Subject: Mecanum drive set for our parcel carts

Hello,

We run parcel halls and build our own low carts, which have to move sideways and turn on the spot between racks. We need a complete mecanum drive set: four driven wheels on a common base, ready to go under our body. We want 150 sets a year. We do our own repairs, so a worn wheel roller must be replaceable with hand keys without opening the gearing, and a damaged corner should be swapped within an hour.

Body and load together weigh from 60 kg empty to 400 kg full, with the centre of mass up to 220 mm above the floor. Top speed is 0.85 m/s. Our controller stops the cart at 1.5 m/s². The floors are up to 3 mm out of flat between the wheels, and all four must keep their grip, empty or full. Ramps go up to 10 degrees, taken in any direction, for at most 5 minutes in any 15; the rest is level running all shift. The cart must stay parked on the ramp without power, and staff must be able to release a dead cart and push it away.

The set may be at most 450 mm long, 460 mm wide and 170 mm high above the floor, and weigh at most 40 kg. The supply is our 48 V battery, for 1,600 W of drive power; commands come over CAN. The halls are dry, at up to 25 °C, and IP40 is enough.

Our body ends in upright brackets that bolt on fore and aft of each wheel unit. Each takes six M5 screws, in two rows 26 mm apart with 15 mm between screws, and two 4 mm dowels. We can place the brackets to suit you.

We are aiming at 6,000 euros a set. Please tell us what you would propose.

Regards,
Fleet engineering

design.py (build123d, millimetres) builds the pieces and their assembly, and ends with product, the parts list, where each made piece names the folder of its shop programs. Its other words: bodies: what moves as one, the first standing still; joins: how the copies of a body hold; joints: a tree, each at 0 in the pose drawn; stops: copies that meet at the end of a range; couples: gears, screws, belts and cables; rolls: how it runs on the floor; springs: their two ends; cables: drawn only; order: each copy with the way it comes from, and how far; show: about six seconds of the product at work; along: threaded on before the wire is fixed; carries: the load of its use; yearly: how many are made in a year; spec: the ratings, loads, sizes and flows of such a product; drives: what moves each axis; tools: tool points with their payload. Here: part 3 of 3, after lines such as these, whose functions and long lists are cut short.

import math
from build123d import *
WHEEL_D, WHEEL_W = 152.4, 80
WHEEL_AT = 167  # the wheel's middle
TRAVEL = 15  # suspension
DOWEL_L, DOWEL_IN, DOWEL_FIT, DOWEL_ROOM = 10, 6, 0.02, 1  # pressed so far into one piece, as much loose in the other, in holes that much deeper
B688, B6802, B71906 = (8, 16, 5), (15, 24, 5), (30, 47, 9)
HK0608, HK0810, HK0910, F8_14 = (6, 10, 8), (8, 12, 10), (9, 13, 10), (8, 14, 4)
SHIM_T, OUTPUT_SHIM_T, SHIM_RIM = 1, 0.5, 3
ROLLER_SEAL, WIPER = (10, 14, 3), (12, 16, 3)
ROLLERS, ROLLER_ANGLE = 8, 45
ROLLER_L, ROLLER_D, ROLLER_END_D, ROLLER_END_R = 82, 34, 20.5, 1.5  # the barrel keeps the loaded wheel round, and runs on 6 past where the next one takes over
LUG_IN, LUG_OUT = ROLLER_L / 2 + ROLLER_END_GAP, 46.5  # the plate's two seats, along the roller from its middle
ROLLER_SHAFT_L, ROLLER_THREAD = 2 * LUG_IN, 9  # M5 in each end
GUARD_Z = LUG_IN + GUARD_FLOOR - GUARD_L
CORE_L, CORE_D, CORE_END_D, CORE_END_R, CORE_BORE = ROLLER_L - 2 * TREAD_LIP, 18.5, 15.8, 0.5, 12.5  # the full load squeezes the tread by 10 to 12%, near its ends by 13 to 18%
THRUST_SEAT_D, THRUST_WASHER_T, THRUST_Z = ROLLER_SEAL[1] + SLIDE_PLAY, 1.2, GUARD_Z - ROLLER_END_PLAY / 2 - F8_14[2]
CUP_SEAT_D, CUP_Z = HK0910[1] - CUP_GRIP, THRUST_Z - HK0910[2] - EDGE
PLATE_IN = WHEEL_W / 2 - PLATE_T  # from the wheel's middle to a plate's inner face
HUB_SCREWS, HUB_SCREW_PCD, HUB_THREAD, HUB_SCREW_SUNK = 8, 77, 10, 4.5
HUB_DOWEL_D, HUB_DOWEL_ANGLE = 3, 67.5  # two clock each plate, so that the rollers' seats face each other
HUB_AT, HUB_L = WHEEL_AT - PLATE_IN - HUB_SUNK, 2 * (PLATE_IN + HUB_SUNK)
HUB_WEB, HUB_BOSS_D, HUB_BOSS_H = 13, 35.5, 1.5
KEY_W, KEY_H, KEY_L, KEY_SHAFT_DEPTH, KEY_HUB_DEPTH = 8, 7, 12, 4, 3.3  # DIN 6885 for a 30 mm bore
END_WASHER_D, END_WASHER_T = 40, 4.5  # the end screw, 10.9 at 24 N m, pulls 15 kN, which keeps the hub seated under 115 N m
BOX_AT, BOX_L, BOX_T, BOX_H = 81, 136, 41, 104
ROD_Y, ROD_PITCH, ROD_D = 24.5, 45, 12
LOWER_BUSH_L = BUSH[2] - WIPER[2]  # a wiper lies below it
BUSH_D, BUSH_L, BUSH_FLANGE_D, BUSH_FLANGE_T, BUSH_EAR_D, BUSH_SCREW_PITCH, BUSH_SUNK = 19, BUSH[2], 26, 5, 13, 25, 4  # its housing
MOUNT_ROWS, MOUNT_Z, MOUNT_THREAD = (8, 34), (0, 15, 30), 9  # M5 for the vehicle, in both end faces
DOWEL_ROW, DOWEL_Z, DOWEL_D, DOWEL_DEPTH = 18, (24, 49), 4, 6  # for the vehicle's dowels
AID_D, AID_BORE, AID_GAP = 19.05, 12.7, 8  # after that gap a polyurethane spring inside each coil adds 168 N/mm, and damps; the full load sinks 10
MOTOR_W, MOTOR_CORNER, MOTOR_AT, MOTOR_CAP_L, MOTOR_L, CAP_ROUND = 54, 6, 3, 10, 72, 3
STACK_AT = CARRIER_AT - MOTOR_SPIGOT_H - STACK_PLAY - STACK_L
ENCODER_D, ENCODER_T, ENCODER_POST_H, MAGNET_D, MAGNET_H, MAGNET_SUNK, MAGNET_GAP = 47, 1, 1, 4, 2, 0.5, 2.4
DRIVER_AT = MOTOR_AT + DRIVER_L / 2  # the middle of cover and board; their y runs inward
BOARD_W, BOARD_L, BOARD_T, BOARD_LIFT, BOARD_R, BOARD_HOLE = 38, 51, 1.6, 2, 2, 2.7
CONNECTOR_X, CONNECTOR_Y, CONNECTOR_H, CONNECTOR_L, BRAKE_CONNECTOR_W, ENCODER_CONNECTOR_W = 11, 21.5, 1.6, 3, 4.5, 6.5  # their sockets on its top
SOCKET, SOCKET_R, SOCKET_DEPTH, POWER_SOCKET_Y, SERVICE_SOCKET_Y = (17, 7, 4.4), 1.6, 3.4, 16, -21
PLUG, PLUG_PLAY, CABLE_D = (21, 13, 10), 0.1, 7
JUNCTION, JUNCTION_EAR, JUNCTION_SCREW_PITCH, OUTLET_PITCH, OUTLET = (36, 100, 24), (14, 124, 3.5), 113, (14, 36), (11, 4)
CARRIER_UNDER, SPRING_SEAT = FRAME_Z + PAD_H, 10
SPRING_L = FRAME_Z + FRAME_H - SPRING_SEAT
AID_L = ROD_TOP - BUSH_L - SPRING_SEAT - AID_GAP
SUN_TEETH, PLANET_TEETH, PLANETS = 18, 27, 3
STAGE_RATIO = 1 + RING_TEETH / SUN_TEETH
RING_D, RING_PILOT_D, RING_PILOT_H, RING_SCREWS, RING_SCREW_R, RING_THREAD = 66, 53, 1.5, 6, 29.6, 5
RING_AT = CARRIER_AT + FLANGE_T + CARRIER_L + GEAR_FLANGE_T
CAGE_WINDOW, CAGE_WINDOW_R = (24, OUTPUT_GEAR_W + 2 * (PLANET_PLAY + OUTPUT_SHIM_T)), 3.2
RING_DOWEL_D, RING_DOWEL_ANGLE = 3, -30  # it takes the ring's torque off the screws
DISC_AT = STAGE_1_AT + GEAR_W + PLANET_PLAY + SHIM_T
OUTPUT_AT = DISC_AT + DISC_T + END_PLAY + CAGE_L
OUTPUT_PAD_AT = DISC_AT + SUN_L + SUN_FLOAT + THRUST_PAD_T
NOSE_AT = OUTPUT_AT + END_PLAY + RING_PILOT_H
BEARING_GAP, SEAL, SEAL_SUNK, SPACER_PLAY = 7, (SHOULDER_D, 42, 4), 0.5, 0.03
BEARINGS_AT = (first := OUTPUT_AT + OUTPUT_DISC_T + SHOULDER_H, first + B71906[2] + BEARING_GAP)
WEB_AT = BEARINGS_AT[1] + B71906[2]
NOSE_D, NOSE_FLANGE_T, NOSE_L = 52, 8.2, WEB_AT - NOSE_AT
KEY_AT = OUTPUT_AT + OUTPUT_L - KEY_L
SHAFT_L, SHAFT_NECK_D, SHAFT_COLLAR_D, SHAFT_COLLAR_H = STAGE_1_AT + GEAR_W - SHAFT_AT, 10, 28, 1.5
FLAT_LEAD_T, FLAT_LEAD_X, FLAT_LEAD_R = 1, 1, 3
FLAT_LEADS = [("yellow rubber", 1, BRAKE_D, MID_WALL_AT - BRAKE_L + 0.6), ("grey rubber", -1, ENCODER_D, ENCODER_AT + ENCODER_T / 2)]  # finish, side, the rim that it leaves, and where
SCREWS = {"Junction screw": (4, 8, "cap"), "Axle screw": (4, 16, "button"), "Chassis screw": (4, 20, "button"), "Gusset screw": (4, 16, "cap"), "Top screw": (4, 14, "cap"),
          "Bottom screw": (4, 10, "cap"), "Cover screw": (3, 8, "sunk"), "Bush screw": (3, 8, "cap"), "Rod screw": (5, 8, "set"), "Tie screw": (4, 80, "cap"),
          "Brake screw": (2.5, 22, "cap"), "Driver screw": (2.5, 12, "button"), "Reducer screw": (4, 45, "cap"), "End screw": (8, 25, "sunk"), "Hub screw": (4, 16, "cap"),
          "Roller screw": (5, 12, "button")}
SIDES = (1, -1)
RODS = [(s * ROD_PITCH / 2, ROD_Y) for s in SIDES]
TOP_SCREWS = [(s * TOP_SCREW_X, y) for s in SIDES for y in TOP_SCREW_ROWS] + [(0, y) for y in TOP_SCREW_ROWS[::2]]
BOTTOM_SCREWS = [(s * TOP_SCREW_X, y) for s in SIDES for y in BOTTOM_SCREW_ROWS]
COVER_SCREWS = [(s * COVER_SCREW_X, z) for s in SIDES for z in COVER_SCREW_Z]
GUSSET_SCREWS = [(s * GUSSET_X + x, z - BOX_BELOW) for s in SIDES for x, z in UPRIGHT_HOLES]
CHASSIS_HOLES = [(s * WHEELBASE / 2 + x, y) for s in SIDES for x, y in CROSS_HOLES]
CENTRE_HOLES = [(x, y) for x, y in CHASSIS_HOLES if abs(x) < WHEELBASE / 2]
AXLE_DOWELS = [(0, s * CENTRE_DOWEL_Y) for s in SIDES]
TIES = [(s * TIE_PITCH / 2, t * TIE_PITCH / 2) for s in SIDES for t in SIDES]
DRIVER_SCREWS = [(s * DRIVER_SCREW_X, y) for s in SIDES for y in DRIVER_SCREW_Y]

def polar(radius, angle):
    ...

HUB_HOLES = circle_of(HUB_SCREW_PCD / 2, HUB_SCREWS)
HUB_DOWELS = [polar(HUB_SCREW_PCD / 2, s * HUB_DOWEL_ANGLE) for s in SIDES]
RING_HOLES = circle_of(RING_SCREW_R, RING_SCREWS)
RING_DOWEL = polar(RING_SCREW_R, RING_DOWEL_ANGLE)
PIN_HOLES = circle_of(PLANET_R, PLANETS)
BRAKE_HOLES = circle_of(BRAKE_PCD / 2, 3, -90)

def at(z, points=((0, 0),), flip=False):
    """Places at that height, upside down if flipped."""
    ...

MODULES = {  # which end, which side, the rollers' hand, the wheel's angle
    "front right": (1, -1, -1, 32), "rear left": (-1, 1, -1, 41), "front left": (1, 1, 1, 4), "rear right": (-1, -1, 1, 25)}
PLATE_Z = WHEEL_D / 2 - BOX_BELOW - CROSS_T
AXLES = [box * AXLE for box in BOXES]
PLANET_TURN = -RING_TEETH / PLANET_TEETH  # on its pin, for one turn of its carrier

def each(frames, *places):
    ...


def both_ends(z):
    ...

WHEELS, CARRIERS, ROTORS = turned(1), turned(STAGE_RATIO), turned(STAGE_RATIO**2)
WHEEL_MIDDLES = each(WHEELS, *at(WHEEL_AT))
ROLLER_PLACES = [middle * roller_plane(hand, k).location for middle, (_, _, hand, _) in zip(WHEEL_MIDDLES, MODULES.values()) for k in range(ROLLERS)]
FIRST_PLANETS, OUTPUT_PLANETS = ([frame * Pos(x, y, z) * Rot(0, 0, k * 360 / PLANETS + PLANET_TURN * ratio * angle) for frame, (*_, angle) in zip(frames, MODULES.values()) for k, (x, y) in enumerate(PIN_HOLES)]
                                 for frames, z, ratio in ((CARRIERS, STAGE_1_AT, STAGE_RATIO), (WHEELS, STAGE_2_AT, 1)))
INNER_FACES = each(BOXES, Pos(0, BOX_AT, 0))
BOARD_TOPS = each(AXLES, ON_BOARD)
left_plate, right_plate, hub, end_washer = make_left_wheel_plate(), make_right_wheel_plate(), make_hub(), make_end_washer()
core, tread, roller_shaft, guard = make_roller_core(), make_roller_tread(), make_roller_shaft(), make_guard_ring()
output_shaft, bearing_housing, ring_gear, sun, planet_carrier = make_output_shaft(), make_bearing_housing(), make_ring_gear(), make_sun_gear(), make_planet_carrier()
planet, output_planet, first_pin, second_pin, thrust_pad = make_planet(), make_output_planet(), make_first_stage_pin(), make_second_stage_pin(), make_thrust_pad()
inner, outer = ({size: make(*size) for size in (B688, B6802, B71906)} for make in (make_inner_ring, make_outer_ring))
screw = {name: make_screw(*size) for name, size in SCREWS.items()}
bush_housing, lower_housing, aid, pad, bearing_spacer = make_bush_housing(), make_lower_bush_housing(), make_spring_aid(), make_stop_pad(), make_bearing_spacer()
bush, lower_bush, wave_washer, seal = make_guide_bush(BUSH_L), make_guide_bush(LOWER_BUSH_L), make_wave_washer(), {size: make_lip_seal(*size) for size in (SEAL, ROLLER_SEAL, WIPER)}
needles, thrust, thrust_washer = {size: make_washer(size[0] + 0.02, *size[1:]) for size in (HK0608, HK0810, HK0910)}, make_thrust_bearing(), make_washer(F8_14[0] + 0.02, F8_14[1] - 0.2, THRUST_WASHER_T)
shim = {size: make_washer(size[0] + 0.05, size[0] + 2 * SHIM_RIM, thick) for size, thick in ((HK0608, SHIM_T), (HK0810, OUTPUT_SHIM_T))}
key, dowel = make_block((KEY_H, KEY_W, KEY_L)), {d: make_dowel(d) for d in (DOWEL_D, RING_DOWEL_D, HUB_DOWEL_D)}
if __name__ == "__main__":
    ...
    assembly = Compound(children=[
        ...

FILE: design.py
        *[p * dowel[RING_DOWEL_D] for p in each(AXLES, Pos(*RING_DOWEL, RING_AT - DOWEL_IN))],  # Ring dowel
        *[p * ring_gear for p in each(AXLES, *at(RING_AT))],  # Ring gear
        *[p * planet for p in FIRST_PLANETS],  # Planet
        *[p * needles[HK0608] for p in FIRST_PLANETS],  # Needle bearing
        *[p * shim[HK0608] for p in each(CARRIERS, *at(DISC_AT - SHIM_T, PIN_HOLES))],  # Planet shim
        *[p * output_planet for p in OUTPUT_PLANETS],  # Output planet
        *[p * needles[HK0810] for p in OUTPUT_PLANETS],  # Output needle bearing
        *[p * shim[HK0810] for p in each(WHEELS, *at(OUTPUT_AT - OUTPUT_SHIM_T, PIN_HOLES), *at(OUTPUT_AT - CAGE_WINDOW[1], PIN_HOLES))],  # Output planet shim
        *[p * planet_carrier for p in each(CARRIERS, *at(DISC_AT))],  # Planet carrier
        *[p * sun for p in each(CARRIERS, *at(DISC_AT))],  # Sun gear
        *[p * first_pin for p in each(CARRIERS, *at(DISC_AT, PIN_HOLES))],  # First stage pin
        *[p * second_pin for p in each(WHEELS, *at(OUTPUT_AT, PIN_HOLES))],  # Second stage pin

        *[p * thrust_pad for p in each(AXLES, *at(DISC_AT), *at(OUTPUT_PAD_AT))],  # Thrust pad
        *[p * output_shaft for p in each(WHEELS, *at(OUTPUT_AT))],  # Output shaft
        *[p * inner[B71906] for p in each(AXLES, *[Pos(0, 0, z) for z in BEARINGS_AT])],  # Wheel bearing inner
        *[p * outer[B71906] for p in each(AXLES, *[Pos(0, 0, z) for z in BEARINGS_AT])],  # Wheel bearing outer
        *[p * bearing_spacer for p in each(WHEELS, *at(BEARINGS_AT[1] - BEARING_GAP))],  # Bearing spacer
        *[p * seal[SEAL] for p in each(AXLES, *at(BEARINGS_AT[1] - SEAL_SUNK - SEAL[2]))],  # Lip seal
        *[p * bearing_housing for p in each(AXLES, *at(NOSE_AT))],  # Bearing housing
        *[p * screw["Reducer screw"] for p in each(AXLES, *at(NOSE_AT + NOSE_FLANGE_T, RING_HOLES))],  # Reducer screw
        *[p * key for p in each(WHEELS, Pos(B71906[0] / 2 - KEY_SHAFT_DEPTH + KEY_H / 2, 0, KEY_AT))],  # Key
        *[p * hub for p in each(WHEELS, *at(HUB_AT))],  # Hub
        *[p * dowel[HUB_DOWEL_D] for p in each(each(WHEEL_MIDDLES, *both_ends(HUB_L / 2 - DOWEL_IN)), *at(0, HUB_DOWELS))],  # Hub dowel
        *[p * end_washer for p in each(WHEELS, *at(WEB_AT + HUB_WEB))],  # End washer
        *[p * screw["End screw"] for p in each(WHEELS, *at(WEB_AT + HUB_WEB + END_WASHER_T))],  # End screw
        *[p * left_plate for p in each(WHEEL_MIDDLES[:2], *both_ends(PLATE_IN))],  # Left wheel plate
        *[p * right_plate for p in each(WHEEL_MIDDLES[2:], *both_ends(PLATE_IN))],  # Right wheel plate
        *[p * screw["Hub screw"] for p in each(each(WHEEL_MIDDLES, *both_ends(WHEEL_W / 2 - HUB_SCREW_SUNK)), *at(0, HUB_HOLES))],  # Hub screw
        *[p * core for p in ROLLER_PLACES],  # Roller core
        *[p * tread for p in ROLLER_PLACES],  # Roller tread
        *[p * needles[HK0910] for p in each(ROLLER_PLACES, *both_ends(CUP_Z))],  # Roller needle bearing
        *[p * thrust for p in each(ROLLER_PLACES, *both_ends(THRUST_Z))],  # Thrust bearing
        *[p * thrust_washer for p in each(ROLLER_PLACES, *both_ends(THRUST_Z + F8_14[2] - THRUST_WASHER_T))],  # Thrust bearing washer
        *[p * seal[ROLLER_SEAL] for p in each(each(ROLLER_PLACES, *both_ends(CORE_L / 2)), *at(0, flip=True))],  # Roller seal
        *[p * guard for p in each(ROLLER_PLACES, *both_ends(GUARD_Z))],  # Guard ring
        *[p * roller_shaft for p in ROLLER_PLACES],  # Roller shaft
        *[p * screw["Roller screw"] for p in each(ROLLER_PLACES, *both_ends(LUG_OUT))],  # Roller screw
    ])


# ---------------------------------------------------------------- product
def made(name, material, finish, **more):
    return {name: {"folder": name.lower().replace(" ", "_"), "material": material, "finish": finish, **more}}


def bought(what, material, finish, grams, **more):
    return {"bought": what, "material": material, "finish": finish, "grams": grams, **more}


ALUMINIUM, CHROME_MOLY, GEAR_STEEL, TURNING_STEEL, C45 = "aluminium 6061-T6", "alloy steel 42CrMo4", "case-hardening steel 16MnCr5", "free-cutting steel 11SMnPb30", "steel C45"
# 42CrMo4 is bought quenched and tempered, 30 HRC. Gears and roller bearings are greased for life.
BEARING_STEEL, BLACK = "bearing steel 100Cr6", "black anodised"
STANDARDS = {"cap": "ISO4762", "button": "ISO7380", "sunk": "ISO10642", "set": "ISO4026"}
MOTOR = "frameless servo motor 50 x 48, bore 26, 48 V, 400 W, 10 A, 1.44 N m, with a 10k thermistor and potted sockets"  # no stock size: the 50 mm frame with a longer stack
# 25 N m at each wheel. With a slope along the diagonal only two wheels hold: 930 N, against the 740 N of the full load on 10 degrees.
BRAKE = "slim twin-disc spring-applied brake 1 N m, 48 V, 9 W, bore 8, 48 x 16"  # no stock size
TERMINALS = "push-button terminal block, 2 x 3 poles, surface mount"
THRUST_BEARING = "miniature thrust ball bearing F8-14M, 8 x 14 x 4, 2.4 kN"
WHEEL_BEARING = "sealed angular contact ball bearing 71906, 25 degrees, 30 x 47 x 9, 7.7 kN"  # a pair, back to back

pieces = {
    **made("Centre plate", "mild steel S235", "#12b4f0 paint"),
    **made("Cross plate", ALUMINIUM, "aluminium"), **made("Gusset", ALUMINIUM, "aluminium"),
    **made("Box frame", ALUMINIUM, BLACK), **made("Box top", ALUMINIUM, BLACK), **made("Box bottom", ALUMINIUM, BLACK), **made("Box cover", "stainless steel 304", "stainless steel"),
    **made("Spring", "spring steel", "blackened steel"), **made("Spring aid", "TPU", "red plastic"), **made("Guide rod", BEARING_STEEL, "chrome"), **made("Slide carrier", C45, "blackened steel"),
    **made("Bush housing", ALUMINIUM, "aluminium"), **made("Lower bush housing", ALUMINIUM, "aluminium"), **made("Stop pad", "rubber NBR", "black rubber"),
    **made("Motor housing", ALUMINIUM, BLACK), **made("Motor cap", ALUMINIUM, BLACK), **made("Motor shaft", CHROME_MOLY, "steel"),
    **made("Driver cover", ALUMINIUM, BLACK), **made("Driver board", "FR4", "green"),
    **made("Ring gear", CHROME_MOLY, "steel"), **made("Planet", GEAR_STEEL, "steel"), **made("Output planet", GEAR_STEEL, "steel"), **made("Sun gear", GEAR_STEEL, "steel"), **made("Planet carrier", CHROME_MOLY, "steel"),
    **made("First stage pin", BEARING_STEEL, "ground steel"), **made("Second stage pin", BEARING_STEEL, "ground steel"), **made("Thrust pad", "phosphor bronze", "bronze"),
    **made("Output shaft", CHROME_MOLY, "steel"), **made("Bearing spacer", BEARING_STEEL, "ground steel"), **made("Bearing housing", C45, "blackened steel"),
    **made("Hub", "aluminium 7075-T6", BLACK), **made("End washer", CHROME_MOLY, "blackened steel"), **made("Left wheel plate", ALUMINIUM, BLACK), **made("Right wheel plate", ALUMINIUM, BLACK),
    **made("Roller core", TURNING_STEEL, "grey paint"),
    **made("Roller tread", "TPU", "#ffd90a plastic"),
    **made("Guard ring", "stainless steel 303", "stainless steel"), **made("Roller shaft", BEARING_STEEL, "ground steel"),
    **{name: {"bought": f"{STANDARDS[head]} M{d}x{length}", "finish": "zinc steel" if name in ("End screw", "Roller screw", "Axle screw", "Chassis screw") else "blackened steel"} for name, (d, length, head) in SCREWS.items()},
    **{f"{name} bearing {ring}": {"bought": f"BEARING {size}"} for name, size in (("Rear", 688), ("Front", 6802)) for ring in ("inner", "outer")},
    "Roller needle bearing": bought("drawn cup needle bearing HK0910, 9 x 13 x 10", "bearing steel", "bright steel", 4),
    "Output needle bearing": bought("drawn cup needle bearing HK0810, 8 x 12 x 10", "bearing steel", "bright steel", 3),
    "Thrust bearing": bought(THRUST_BEARING, "bearing steel", "ground steel", 1.5), "Thrust bearing washer": bought(THRUST_BEARING, "bearing steel", "ground steel", 0.9),
    "Wave washer": bought("wave spring washer for bearing 625, 15.6 x 12.8 x 0.2, 20 N", "spring steel", "bright steel", 0.1, flexible=True),
    "Wheel bearing inner": bought(WHEEL_BEARING, "bearing steel", "ground steel", 18), "Wheel bearing outer": bought(WHEEL_BEARING, "bearing steel", "ground steel", 32),
    **{name: bought(f"wrapped composite bush 12 x 14 x {length}", "mild steel strip with sintered bronze and PTFE lining", "tin-plated steel", grams)
       for name, length, grams in (("Guide bush", BUSH_L, 4.6), ("Lower guide bush", LOWER_BUSH_L, 3.7))},
    **{f"{name} dowel": bought(f"hardened dowel pin {d} m6 x {DOWEL_L}, steel, ISO 8734", "hardened steel, 60 HRC", "ground steel", grams)
       for name, d, grams in (("Box", DOWEL_D, 1), ("Gusset", DOWEL_D, 1), ("Foot", DOWEL_D, 1), ("Chassis", DOWEL_D, 1), ("Ring", RING_DOWEL_D, 0.55), ("Hub", HUB_DOWEL_D, 0.55))},
    **{name: bought("rotary shaft seal {} x {} x {}, type G, nbr".format(*size), "rubber", "black rubber", grams) for name, size, grams in (("Lip seal", SEAL, 3), ("Roller seal", ROLLER_SEAL, 0.5))},
    "Rod wiper": bought("rod wiper ring 12 x 16 x 3, nbr", "rubber", "black rubber", 0.6),
    "Key": bought("square-ended parallel key 8 x 7 x 12, cut from DIN 6880 key steel C45", C45, "steel", 5.3),
    "Planet shim": bought("shim ring 6 x 12 x 1, steel, DIN 988", "spring steel", "bright steel", 0.65), "Output planet shim": bought("shim ring 8 x 14 x 0.5, steel, DIN 988", "spring steel", "bright steel", 0.4),
    "Needle bearing": bought("drawn cup needle bearing HK0608, 6 x 10 x 8", "bearing steel", "bright steel", 2.1),
    "Stator": bought(MOTOR, "laminated silicon steel", "steel", 345), "Stator winding": bought(MOTOR, "copper, potted", "copper", 19), "Rotor": bought(MOTOR, "steel ring with neodymium magnets", "nickel", 140),
    "Stator sockets": bought(MOTOR, "copper, potted", "black plastic", 1.2),
    "Brake": bought(BRAKE, "steel", "zinc steel", 145), "Brake disc": bought(BRAKE, "steel hub, discs with linings", "black linings", 18),
    "Encoder": bought("on-axis absolute magnetic encoder module 47 mm, 3.3 V, SSI, 14 bit", "FR4", "green", 5),
    "Encoder magnet": bought(f"diametrally magnetised disc magnet {MAGNET_D} x {MAGNET_H}, N35SH", "neodymium", "nickel", 0.2),
    "Neck plug": bought("blanking plug for a 3 mm hole, head 5", "brass", "nickel", 0.25),
    "Vent": bought("self-adhesive membrane vent 11 mm", "PET", "light grey plastic", 0.1), "Name plate": bought("self-adhesive blank name plate 20 x 13", "aluminium", "aluminium", 0.3),
    "Rating plate": bought("self-adhesive blank rating plate 24 x 22", "aluminium", "dark grey paint", 0.6),
    "Hot label": bought("self-adhesive hot-surface warning label 24 x 10, ISO 7010 W017", "PET", "#ffd90a plastic", 0.1),
    "Gap filler": bought("dispensed thermal gap filler, 6 W/m K, insulating, 1 ml", "silicone", "grey rubber", 3),
    "Cover pad": bought("self-adhesive thermal gap pad 4 x 25 x 0.5, 6 W/m K, insulating", "silicone", "grey rubber", 0.15),
    "Board spacer": bought("round spacer M2.5 x 2.5, bore 2.7, outside 5, aluminium", "aluminium", "aluminium", 0.1),
    "Power socket": bought("keyed hybrid board socket, 2 x 25 A + 4 signal, through-hole", "PA6-GF30", "black plastic", 2),
    "Service socket": bought("keyed board socket, 6 signal, surface mount", "PA6-GF30", "black plastic", 1),
    "Terminal block": bought(TERMINALS, "PA6", "#27379b plastic", 3), "Terminal buttons": bought(TERMINALS, "PA6", "white plastic", 0.8),
    "Motor header": bought("double-ended pin header, 3 x 20 A at 4.5 pitch + 2 signal, with spring sockets for the board", "PA6-GF30", "black plastic", 1.2),
    **{name: bought(f"keyed low board socket with its plug, {poles} poles, 2 A", "PA6-GF30", "natural white nylon", 0.1) for name, poles in (("Brake connector", 2), ("Encoder connector", 5))},
    "Harness plug": bought("keyed hybrid cable plug, angled, with two release arms, 2 x 25 A + 4 signal, moulded on its cable", "PA6-GF30", "black plastic", 6),
    "Junction block": bought("power and CAN junction block 48 V 80 A with inrush limiter and a socket for the vehicle; four outlets with glands, each with a 20 A fuse and 470 uF 100 V", "PA6-GF30", "light grey plastic", 150),
}

IN_A_MODULE = {  # copies, where a module has more than one
    "Gusset screw": len(GUSSET_SCREWS), "Top screw": len(TOP_SCREWS), "Bottom screw": len(BOTTOM_SCREWS), "Cover screw": len(COVER_SCREWS), "Tie screw": len(TIES), "Brake screw": len(BRAKE_HOLES),
    "Board spacer": len(DRIVER_SCREWS), "Driver screw": len(DRIVER_SCREWS), "Reducer screw": RING_SCREWS, "Hub screw": 2 * HUB_SCREWS,
    **dict.fromkeys(("Gusset", "Foot dowel", "Bush housing", "Guide bush", "Lower bush housing", "Lower guide bush", "Rod wiper", "Stop pad", "Spring", "Spring aid", "Guide rod", "Rod screw",
                     "Stator winding", "Cover pad", "Thrust pad", "Wheel bearing inner", "Wheel bearing outer", "Left wheel plate", "Right wheel plate"), 2),
    **dict.fromkeys(("Box dowel", "Gusset dowel", "Hub dowel", "Bush screw"), 4),
    **dict.fromkeys(("Planet", "Needle bearing", "Planet shim", "First stage pin", "Output planet", "Output needle bearing", "Second stage pin"), PLANETS), "Output planet shim": 2 * PLANETS,
    **dict.fromkeys(("Roller core", "Roller tread", "Roller shaft"), ROLLERS),
    **dict.fromkeys(("Roller needle bearing", "Thrust bearing", "Thrust bearing washer", "Roller seal", "Guard ring", "Roller screw"), 2 * ROLLERS)}


def named(name, first, count):
    return [f"{name}-{first + k + 1}" for k in range(count)]


def own(m, *names):
    """Module m's copies of those pieces."""
    return [copy for name in names for copy in named(name, m * IN_A_MODULE.get(name, 1), IN_A_MODULE.get(name, 1))]


def plates(m):
    """Module m's outer and inner wheel plate."""
    return own(m % 2, "Left wheel plate" if m < 2 else "Right wheel plate")


def point(place, x=0, y=0, z=0):
    return [round(v, 4) for v in (place * Pos(x, y, z)).position]


def way(place, x=0, y=0, z=1):
    return [round(v, 6) for v in (place * Pos(x, y, z)).position - place.position]


def put(copies, direction=None, travel=40):
    return {"put": [copies] if isinstance(copies, str) else copies, **({"from": direction, "travel": travel} if direction else {})}


def group(name, *steps):
    return {"group": name, "steps": list(steps)}


def hinge(name, on, place):
    return {"name": name, "type": "hinge", "on": on, "moves": name, "at": point(place), "axis": way(place)}


# Supply: 48 V, 40 A rated and 80 A peak, from the vehicle's battery through its breaker and contactor into the junction block.
# Each of the block's four outlets (20 A fuse, then 470 uF) feeds one driver through a harness cable: 2 x 1.5 mm2, a CAN pair, enable and shield.
# The driver has 200 uF more, 60 uF at 48 V, and switches at 40 kHz: 2 V of ripple at 20 A. Braking charges the battery; a stop at 20 A lifts the rail by 5 V.
# Enable: 48 V, 2 mA, from the battery through the vehicle's stop button. When it opens, the controllers ramp down, which takes 0.6 s from full speed, and then close the brakes.
# A timer on each driver cuts the brake's coil after 0.7 to 1.7 s, and then the gate drivers' supply, whatever the controllers do; the vehicle's stop relay drops the contactor after 1 s.
# If the supply fails, the slowing motors hold the link up, the brakes with it, and burn the rest (140 W each at most) in their windings: the ramp is the same.
# Each driver steps down to 12 V, 0.1 A for its gates, and from that to 3.3 V, 0.15 A for its controller, CAN and encoder.
#   motor, 48 V, 10 A rated, 20 A peak: three-phase bridge; the board plugs onto a header in the housing's slot, and that into the stator's sockets
#   thermistors, one in the winding (two more pins of that header) and one at the bridge: the controller, which cuts the current back at 120 and 105 C
#   brake, 48 V, 0.19 A to open, then half of it: from the link, a pulsed low-side switch and the timer's in series, a flat twin lead through the cap's slot to a plug on the board;
#     48 V from outside on two poles of the terminal block opens it, to push a dead vehicle
#   encoder, 3.3 V, absolute, so that there is torque before the brake opens: the controller's SSI port, a flat lead of five cores through the cap's slot to a plug on the board
UP, UNDER = [0, 0, 1], [0, 0, -1]
bodies, joins, joints, stops, couples, springs, cables, order, drives = {"chassis": []}, [], [], [], [], [], [], [], []

for m, (name, (end, side, _, _)) in enumerate(MODULES.items()):
    one = lambda piece: own(m, piece)[0]
    slide, wheel, carrier, rotor_body = (f"{name} {part}" for part in ("suspension", "wheel", "planet carrier", "rotor"))
    axle, face, board = AXLES[m], INNER_FACES[m], BOARD_TOPS[m]
    outward, inward = way(axle), way(axle, z=-1)

    # Suspension
    bodies[slide] = own(m, "Slide carrier", "Guide rod", "Rod screw", "Motor housing", "Motor cap", "Tie screw", "Stator", "Stator winding", "Stator sockets", "Wave washer", "Rear bearing outer", "Front bearing outer", "Brake", "Encoder",
                        "Brake screw", "Vent", "Neck plug", "Name plate", "Rating plate", "Hot label", "Gap filler", "Cover pad", "Board spacer", "Driver board", "Power socket", "Service socket", "Terminal block", "Terminal buttons", "Driver cover",
                        "Motor header", "Brake connector", "Encoder connector", "Driver screw", "Harness plug", "Ring dowel", "Ring gear", "Wheel bearing outer", "Lip seal", "Bearing housing", "Reducer screw")
    joints.append({"name": slide, "type": "slide", "on": "chassis", "moves": slide, "at": point(face, 0, ROD_Y), "axis": UP, "range": [0, TRAVEL]})
    bump_pad, droop_pad = own(m, "Stop pad")
    stops += [{"joint": slide, "at": 0, "between": [one("Slide carrier"), droop_pad]}, {"joint": slide, "at": TRAVEL, "between": [one("Slide carrier"), bump_pad]}]
    springs += [{"copy": copy, "from": [slide, point(face, x, y, SPRING_SEAT)], "to": ["chassis", point(face, x, y, SPRING_SEAT + room)]}
                for piece, room in (("Spring", SPRING_L), ("Spring aid", AID_L + AID_GAP)) for copy, (x, y) in zip(own(m, piece), RODS)]
    joins += [[bump_pad, one("Box frame"), "glue"], [droop_pad, one("Box bottom"), "glue"], *[[copy, one("Box frame"), "press"] for copy in own(m, "Box dowel", "Gusset dowel")]]
    joins += [[copy, holder, "press"] for copy, holder in zip(own(m, "Guide bush", "Lower guide bush", "Rod wiper", "Foot dowel"), own(m, "Bush housing", "Lower bush housing", "Lower bush housing", "Gusset"))]

    # Wheel, gears and rotor
    sun_pad, output_pad = own(m, "Thrust pad")
    bodies[wheel] = plates(m) + [output_pad] + own(m, "Second stage pin", "Output planet shim", "Output shaft", "Wheel bearing inner", "Bearing spacer", "Key", "Hub", "Hub dowel", "End washer", "End screw", "Hub screw",
                                                   "Thrust bearing washer", "Guard ring", "Roller shaft", "Roller screw")
    bodies[carrier] = own(m, "Planet carrier", "Sun gear", "First stage pin", "Planet shim") + [sun_pad]
    bodies[rotor_body] = own(m, "Motor shaft", "Rotor", "Rear bearing inner", "Front bearing inner", "Brake disc", "Encoder magnet")
    joints += [hinge(wheel, slide, axle * Pos(0, 0, WHEEL_AT)), hinge(carrier, slide, axle * Pos(0, 0, DISC_AT)), hinge(rotor_body, slide, axle * Pos(0, 0, STACK_AT))]
    planets, cups = own(m, "Planet", "Output planet"), own(m, "Needle bearing", "Output needle bearing")
    for k, (gear, cup) in enumerate(zip(planets, cups)):
        body, (rides_on, places) = f"{name} planet {k + 1}", (carrier, FIRST_PLANETS) if k < PLANETS else (wheel, OUTPUT_PLANETS)
        bodies[body] = [gear, cup]
        joints.append(hinge(body, rides_on, places[m * PLANETS + k % PLANETS]))
        couples.append({"follows": body, "drive": rides_on, "ratio": PLANET_TURN, "between": [gear, one("Ring gear")]})
        joins.append([cup, gear, "press"])
    couples += [{"follows": carrier, "drive": wheel, "ratio": STAGE_RATIO, "between": [one("Sun gear"), planets[PLANETS]]},
                {"follows": rotor_body, "drive": carrier, "ratio": STAGE_RATIO, "between": [one("Motor shaft"), planets[0]]}]
    # Level travel under full load takes 3 N m. The rated torque is for 5 minutes in 15, and the peak for seconds: it costs 80 W in the motor and 8 in the driver,
    # the case sheds 0.6 to 0.8 W/K, and in a room of 25 C it ends each run at 85 C at most, with the bridge 5 K above it.
    drives.append({"joint": wheel, "by": own(m, "Stator", "Rotor"), "rated": 33, "peak": 66, "speed": 636, "brake": True})
    joins += [[sun_pad, one("Sun gear"), "glue"], [output_pad, one("Output shaft"), "glue"], *[[copy, one("Hub"), "press"] for copy in own(m, "Hub dowel")]]
    joins += [[copy, one("Planet carrier"), "press"] for copy in own(m, "First stage pin")] + [[copy, one("Output shaft"), "press"] for copy in own(m, "Second stage pin", "Wheel bearing inner")]
    joins += [[copy, one("Motor shaft"), how] for copy, how in zip(own(m, "Rotor", "Encoder magnet", "Rear bearing inner", "Front bearing inner"), ("glue", "glue", "press", "press"))]
    joins += [[copy, one("Motor housing"), "glue"] for copy in own(m, "Stator", "Motor header", "Vent", "Neck plug", "Name plate", "Rating plate", "Hot label", "Gap filler")] + [[copy, one("Driver cover"), "glue"] for copy in own(m, "Cover pad")]
    joins += [[one("Lip seal"), one("Bearing housing"), "press"], [one("Ring dowel"), one("Slide carrier"), "press"]]
    joins += [[copy, one("Driver board"), "solder"] for copy in own(m, "Power socket", "Service socket", "Terminal block", "Brake connector", "Encoder connector")]
    joins.append([one("Harness plug"), one("Power socket"), "snap"])

    # Harness and leads
    start, outlet, bend = point(board, end * side * PLUG[0] / 2, POWER_SOCKET_Y, SOCKET[2] + PLUG[2] / 2), [end * OUTLET_PITCH[0] / 2, side * OUTLET_PITCH[1] / 2], 3.5 * CABLE_D
    cables.append({"d": CABLE_D, "finish": "black rubber", "through": [  # it runs the long way round the corner, which gives the slack for the travel
        [slide, start, [-end, 0, 0]], [slide, [outlet[0] + end * bend, outlet[1], start[2]], [-end, 0, 0]],
        ["chassis", [*outlet, start[2] - bend], UNDER], ["chassis", [*outlet, PLATE_Z + JUNCTION[2] + OUTLET[1]], UNDER]]})
    lands_at, lands_high = DRIVER_AT - CONNECTOR_Y, MOTOR_W / 2 + BOARD_LIFT + BOARD_T + CONNECTOR_H / 2
    cables += [{"d": FLAT_LEAD_T, "finish": finish, "through": [
        [slide, point(axle, s * FLAT_LEAD_X, across / 2, z), UP], [slide, point(axle, s * FLAT_LEAD_X, lands_high - FLAT_LEAD_R, lands_at), UP],
        *[[slide, point(axle, s * x, lands_high, lands_at), way(axle, s, 0, 0)] for x in (FLAT_LEAD_X + FLAT_LEAD_R, CONNECTOR_X - CONNECTOR_L / 2)]]} for finish, s, across, z in FLAT_LEADS]

    # Rollers: each is a closed unit, and slides into its two seats before the outer plate is screwed down
    fit_rollers, fix_rollers = [], []
    for k in range(ROLLERS):
        place, body = ROLLER_PLACES[m * ROLLERS + k], f"{name} roller {k + 1}"
        barrel, rubber, spindle = (own(m, piece)[k] for piece in ("Roller core", "Roller tread", "Roller shaft"))
        roller_cups, thrusts, races, seals, guards, screws = (
            own(m, piece)[2 * k:2 * k + 2] for piece in ("Roller needle bearing", "Thrust bearing", "Thrust bearing washer", "Roller seal", "Guard ring", "Roller screw"))
        ends = (way(place), way(place, z=-1))
        bodies[body] = [barrel, rubber, *roller_cups, *thrusts, *seals]
        joints.append(hinge(body, wheel, place))
        joins += [[rubber, barrel, "overmould"], *[[copy, barrel, "press"] for copy in roller_cups + seals], *[[copy, spindle, "glue"] for copy in guards]]
        order.append(group(body, put(barrel), put(rubber, ends[0], ROLLER_L),  # it is injected round the core in its mould
                           put(roller_cups[0], ends[0], 20), put(spindle, ends[1], ROLLER_SHAFT_L), put(roller_cups[1], ends[1], 25),
                           *[put([balls, race], e, 12) for balls, race, e in zip(thrusts, races, ends)], *[put(copy, e, 10) for pair in (seals, guards) for copy, e in zip(pair, ends)]))
        fit_rollers.append(put(f"@{body}", way(place, 1, 0, 0)))
        fix_rollers += [put(copy, e, 15) for copy, e in zip(screws, ends)]
    hub_screws, hub_dowels = own(m, "Hub screw"), own(m, "Hub dowel")
    order.append(group(wheel, put(own(m, "Hub")), put(hub_dowels[:2], outward, 20), put(hub_dowels[2:], inward, 20), put(plates(m)[1], inward), put(hub_screws[HUB_SCREWS:], inward, 20),
                       put(plates(m)[0], outward), *fit_rollers, put(hub_screws[:HUB_SCREWS], outward, 20), *fix_rollers))

    # The drive, built out from the slide carrier
    inners, outers, dowels = (own(m, piece) for piece in ("Wheel bearing inner", "Wheel bearing outer", "Box dowel"))
    top_screws, lower_screws = (own(m + first, "Bush screw") for first in (0, len(MODULES)))
    order += [
        group(rotor_body, put(own(m, "Motor shaft")), put(own(m, "Rotor"), outward, SHAFT_L), put(own(m, "Front bearing inner", "Front bearing outer"), outward, 60),
              put(own(m, "Rear bearing inner", "Rear bearing outer"), inward), put(own(m, "Encoder magnet"), inward, 10)),
        group(f"{name} stator", put(own(m, "Motor housing")), put(own(m, "Stator", "Stator winding", "Stator sockets"), outward, MOTOR_L), put(own(m, "Motor header"), UP, 15), put(own(m, "Wave washer"), outward, MOTOR_L),
              put(own(m, "Neck plug"), UP, 5), put(own(m, "Vent"), way(axle, 1, 0, 0), 5), put(own(m, "Name plate", "Rating plate"), way(axle, -1, 0, 0), 5), put(own(m, "Hot label"), UP, 5)),
        group(f"{name} driver", put(own(m, "Driver board")), put(own(m, "Power socket", "Service socket"), UP, 10), put(own(m, "Terminal block", "Terminal buttons"), UP, 10),
              put(own(m, "Brake connector", "Encoder connector"), UP, 5)),
        group(f"{name} driver cover", put(own(m, "Driver cover")), put(own(m, "Cover pad"), UNDER, 10)),
        *[group(f"{name} planet {k + 1}", put(gear), put(cup, outward, 10)) for k, (gear, cup) in enumerate(zip(planets, cups))],
        group(carrier, put(own(m, "Planet carrier")), put(own(m, "Sun gear"), outward, 20), put(sun_pad, inward, 10), put(own(m, "Planet shim"), inward, 10),
              *[put(f"@{name} planet {k + 1}", inward, 15) for k in range(PLANETS)], put(own(m, "First stage pin"), inward, 20)),
        group(f"{name} output shaft", put(own(m, "Output shaft")), put([inners[0], outers[0]], outward, 50), put(output_pad, inward, 25),
              *[put(copies, way(WHEELS[m], *polar(1, k * 360 / PLANETS), 0), 25) for k in range(PLANETS) for copies in (own(m, "Output planet shim")[k::PLANETS], f"@{name} planet {PLANETS + k + 1}")],
              put(own(m, "Second stage pin"), inward, 20)),
        group(f"{name} output", put(own(m, "Bearing housing")), put(own(m, "Lip seal"), outward, 25), put(f"@{name} output shaft", inward, 60), put(own(m, "Bearing spacer"), outward),
              put([inners[1], outers[1]], outward), put(own(m, "Key"), outward, 20)),
        group(f"{name} drive", put(own(m, "Slide carrier")), put(own(m, "Ring dowel"), outward, 10), put(f"@{rotor_body}", inward, 60), put(f"@{name} stator", inward, 90), put(own(m, "Brake", "Brake disc"), inward, 25), put(own(m, "Encoder"), inward, 15),
              put(own(m, "Brake screw"), inward, 25), put(own(m, "Motor cap"), inward, 15), put(own(m, "Tie screw"), inward, 85), put(own(m, "Board spacer", "Gap filler"), UP, 10), put(f"@{name} driver", UP, 15),
              put(f"@{name} driver cover", UP, 15), put(own(m, "Driver screw"), UP, 15), put(own(m, "Ring gear"), outward), put(f"@{carrier}", outward), put(f"@{name} output", outward), put(own(m, "Reducer screw"), outward, 80),
              put(own(m, "Guide rod"), UP, 80), *[put(copy, way(face, s, 0, 0), 15) for copy, s in zip(own(m, "Rod screw"), SIDES)], put(own(m, "Spring aid"), UP, 80), put(own(m, "Spring"), UP, 80)),
        *[group(f"{name} guide {k + 1}", put(housing), put(bush_copy, UNDER, 20)) for k, (housing, bush_copy) in enumerate(zip(own(m, "Bush housing"), own(m, "Guide bush")))],
        *[group(f"{name} guide {k + 3}", put(housing), put(bush_copy, UP, 20), put(wiper, UNDER, 10))
          for k, (housing, bush_copy, wiper) in enumerate(zip(own(m, "Lower bush housing"), own(m, "Lower guide bush"), own(m, "Rod wiper")))],
        group(f"{name} frame", put(own(m, "Box frame")), put(bump_pad, UNDER, 10), put(dowels[:2], UP, 10), put(dowels[2:], UNDER, 10), put(own(m, "Gusset dowel"), inward, 10)),
        group(f"{name} top", put(own(m, "Box top")), *[put(f"@{name} guide {k}", UP) for k in (1, 2)], put(top_screws, UP, 15)),
        group(f"{name} bottom", put(own(m, "Box bottom")), put(droop_pad, UP, 10), *[put(f"@{name} guide {k}", UNDER) for k in (3, 4)], put(lower_screws, UNDER, 15)),
        *[group(f"{name} gusset {k + 1}", put(bracket), put(pin, UNDER, 10)) for k, (bracket, pin) in enumerate(zip(own(m, "Gusset"), own(m, "Foot dowel")))],
        group(name, put(f"@{name} drive"), put(f"@{name} frame", UP, BOX_H), put(f"@{name} top", UP), put(own(m, "Top screw"), UP, 20), put(f"@{name} bottom", UNDER, 50), put(own(m, "Bottom screw"), UNDER, 15),
              put(own(m, "Box cover"), outward, 80), put(own(m, "Cover screw"), outward, 15), *[put(f"@{name} gusset {k}", inward, 20) for k in (1, 2)], put(own(m, "Gusset screw"), inward, 25),
              put(f"@{wheel}", outward, 80), put(own(m, "End washer"), outward, 15), put(own(m, "End screw"), outward, 25))]

for k, axle_name in enumerate(("front", "rear")):
    count = (len(CHASSIS_HOLES) - len(CENTRE_HOLES)) // 2
    plate, dowels = f"Cross plate-{k + 1}", named("Chassis dowel", k * len(AXLE_DOWELS), len(AXLE_DOWELS))
    joins += [[copy, plate, "press"] for copy in dowels]
    order.append(group(f"{axle_name} axle", put(plate), put(dowels, UNDER, 10),
                       put(f"@{axle_name} right", UP), put(f"@{axle_name} left", UP), put(named("Axle screw", k * count, count), UNDER, 20)))
order += [put("Centre plate-1"), put("Junction block-1", UP), put(named("Junction screw", 0, 2), UP, 20), put("@front axle", UP), put("@rear axle", UP),
          put(named("Chassis screw", 0, len(CENTRE_HOLES)), UNDER, 25), put(named("Harness plug", 0, len(MODULES)), UP, 10)]


def rolling(turn):
    return {name: turn for name in bodies if " roller " in name}


def sprung(*lifts):
    return {f"{name} suspension": lift for name, lift in zip(MODULES, lifts)}


# The vehicle weighs 60 kg at least, and its centre of mass lies no higher than 220 above the floor. Every stop is ramped at 1.5 m/s2, and dips it by up to 1.2 degrees;
# its rear wheels would lift from 5.6 m/s2. Only if the controllers fail do the brakes stop it: from 165 kg that dips it by about 3 degrees, a lighter one by up to 10, and it would overturn from about 330.
PAYLOAD = 400  # kg
product = {
    "name": "Mecanum drive set", "yearly": 150, "pieces": pieces, "bodies": bodies, "joins": joins, "joints": joints, "stops": stops, "couples": couples, "springs": springs,
    "drives": drives, "cables": cables, "order": order,
    "rolls": {"along": [1, 0, 0], "wheels": [[f"{name} wheel", *own(m, "Roller tread")] for m, name in enumerate(MODULES)]},  # it also runs sideways and turns on the spot
    # The vehicle bolts to the frames' end faces, and stays clear of the rods and wheels, which rise above the boxes.
    "tools": [{"on": f"Box frame-{m + 1}", "at": point(face, 0, BOX_T / 2, MOUNT_Z[1]), "payload_kg": PAYLOAD / len(MODULES)} for m, face in enumerate(INNER_FACES)],
    "carries": [{"on": named("Box frame", 0, len(MODULES)), "newtons": 9.81 * PAYLOAD}],
    "spec": {"grams": 36000, "volts": 48, "watts": 1600, "ip": 40,  # the mass is an estimate: 17 kg an axle, and the plates
             "loads": [{"joint": drives[0]["joint"], "newton_metres": drives[0]["peak"]}]},
    "show": [{"move": {"roll": 480}, "seconds": 2},
             {"move": {**sprung(TRAVEL, TRAVEL, 0, 0), **rolling(360)}, "seconds": 0.7},
             {"move": {**sprung(0, 0, TRAVEL, TRAVEL), **rolling(720)}, "seconds": 0.7},
             {"move": sprung(0, 0, 0, 0), "seconds": 0.6},
             {"move": {"roll": 0}, "seconds": 2}],
}
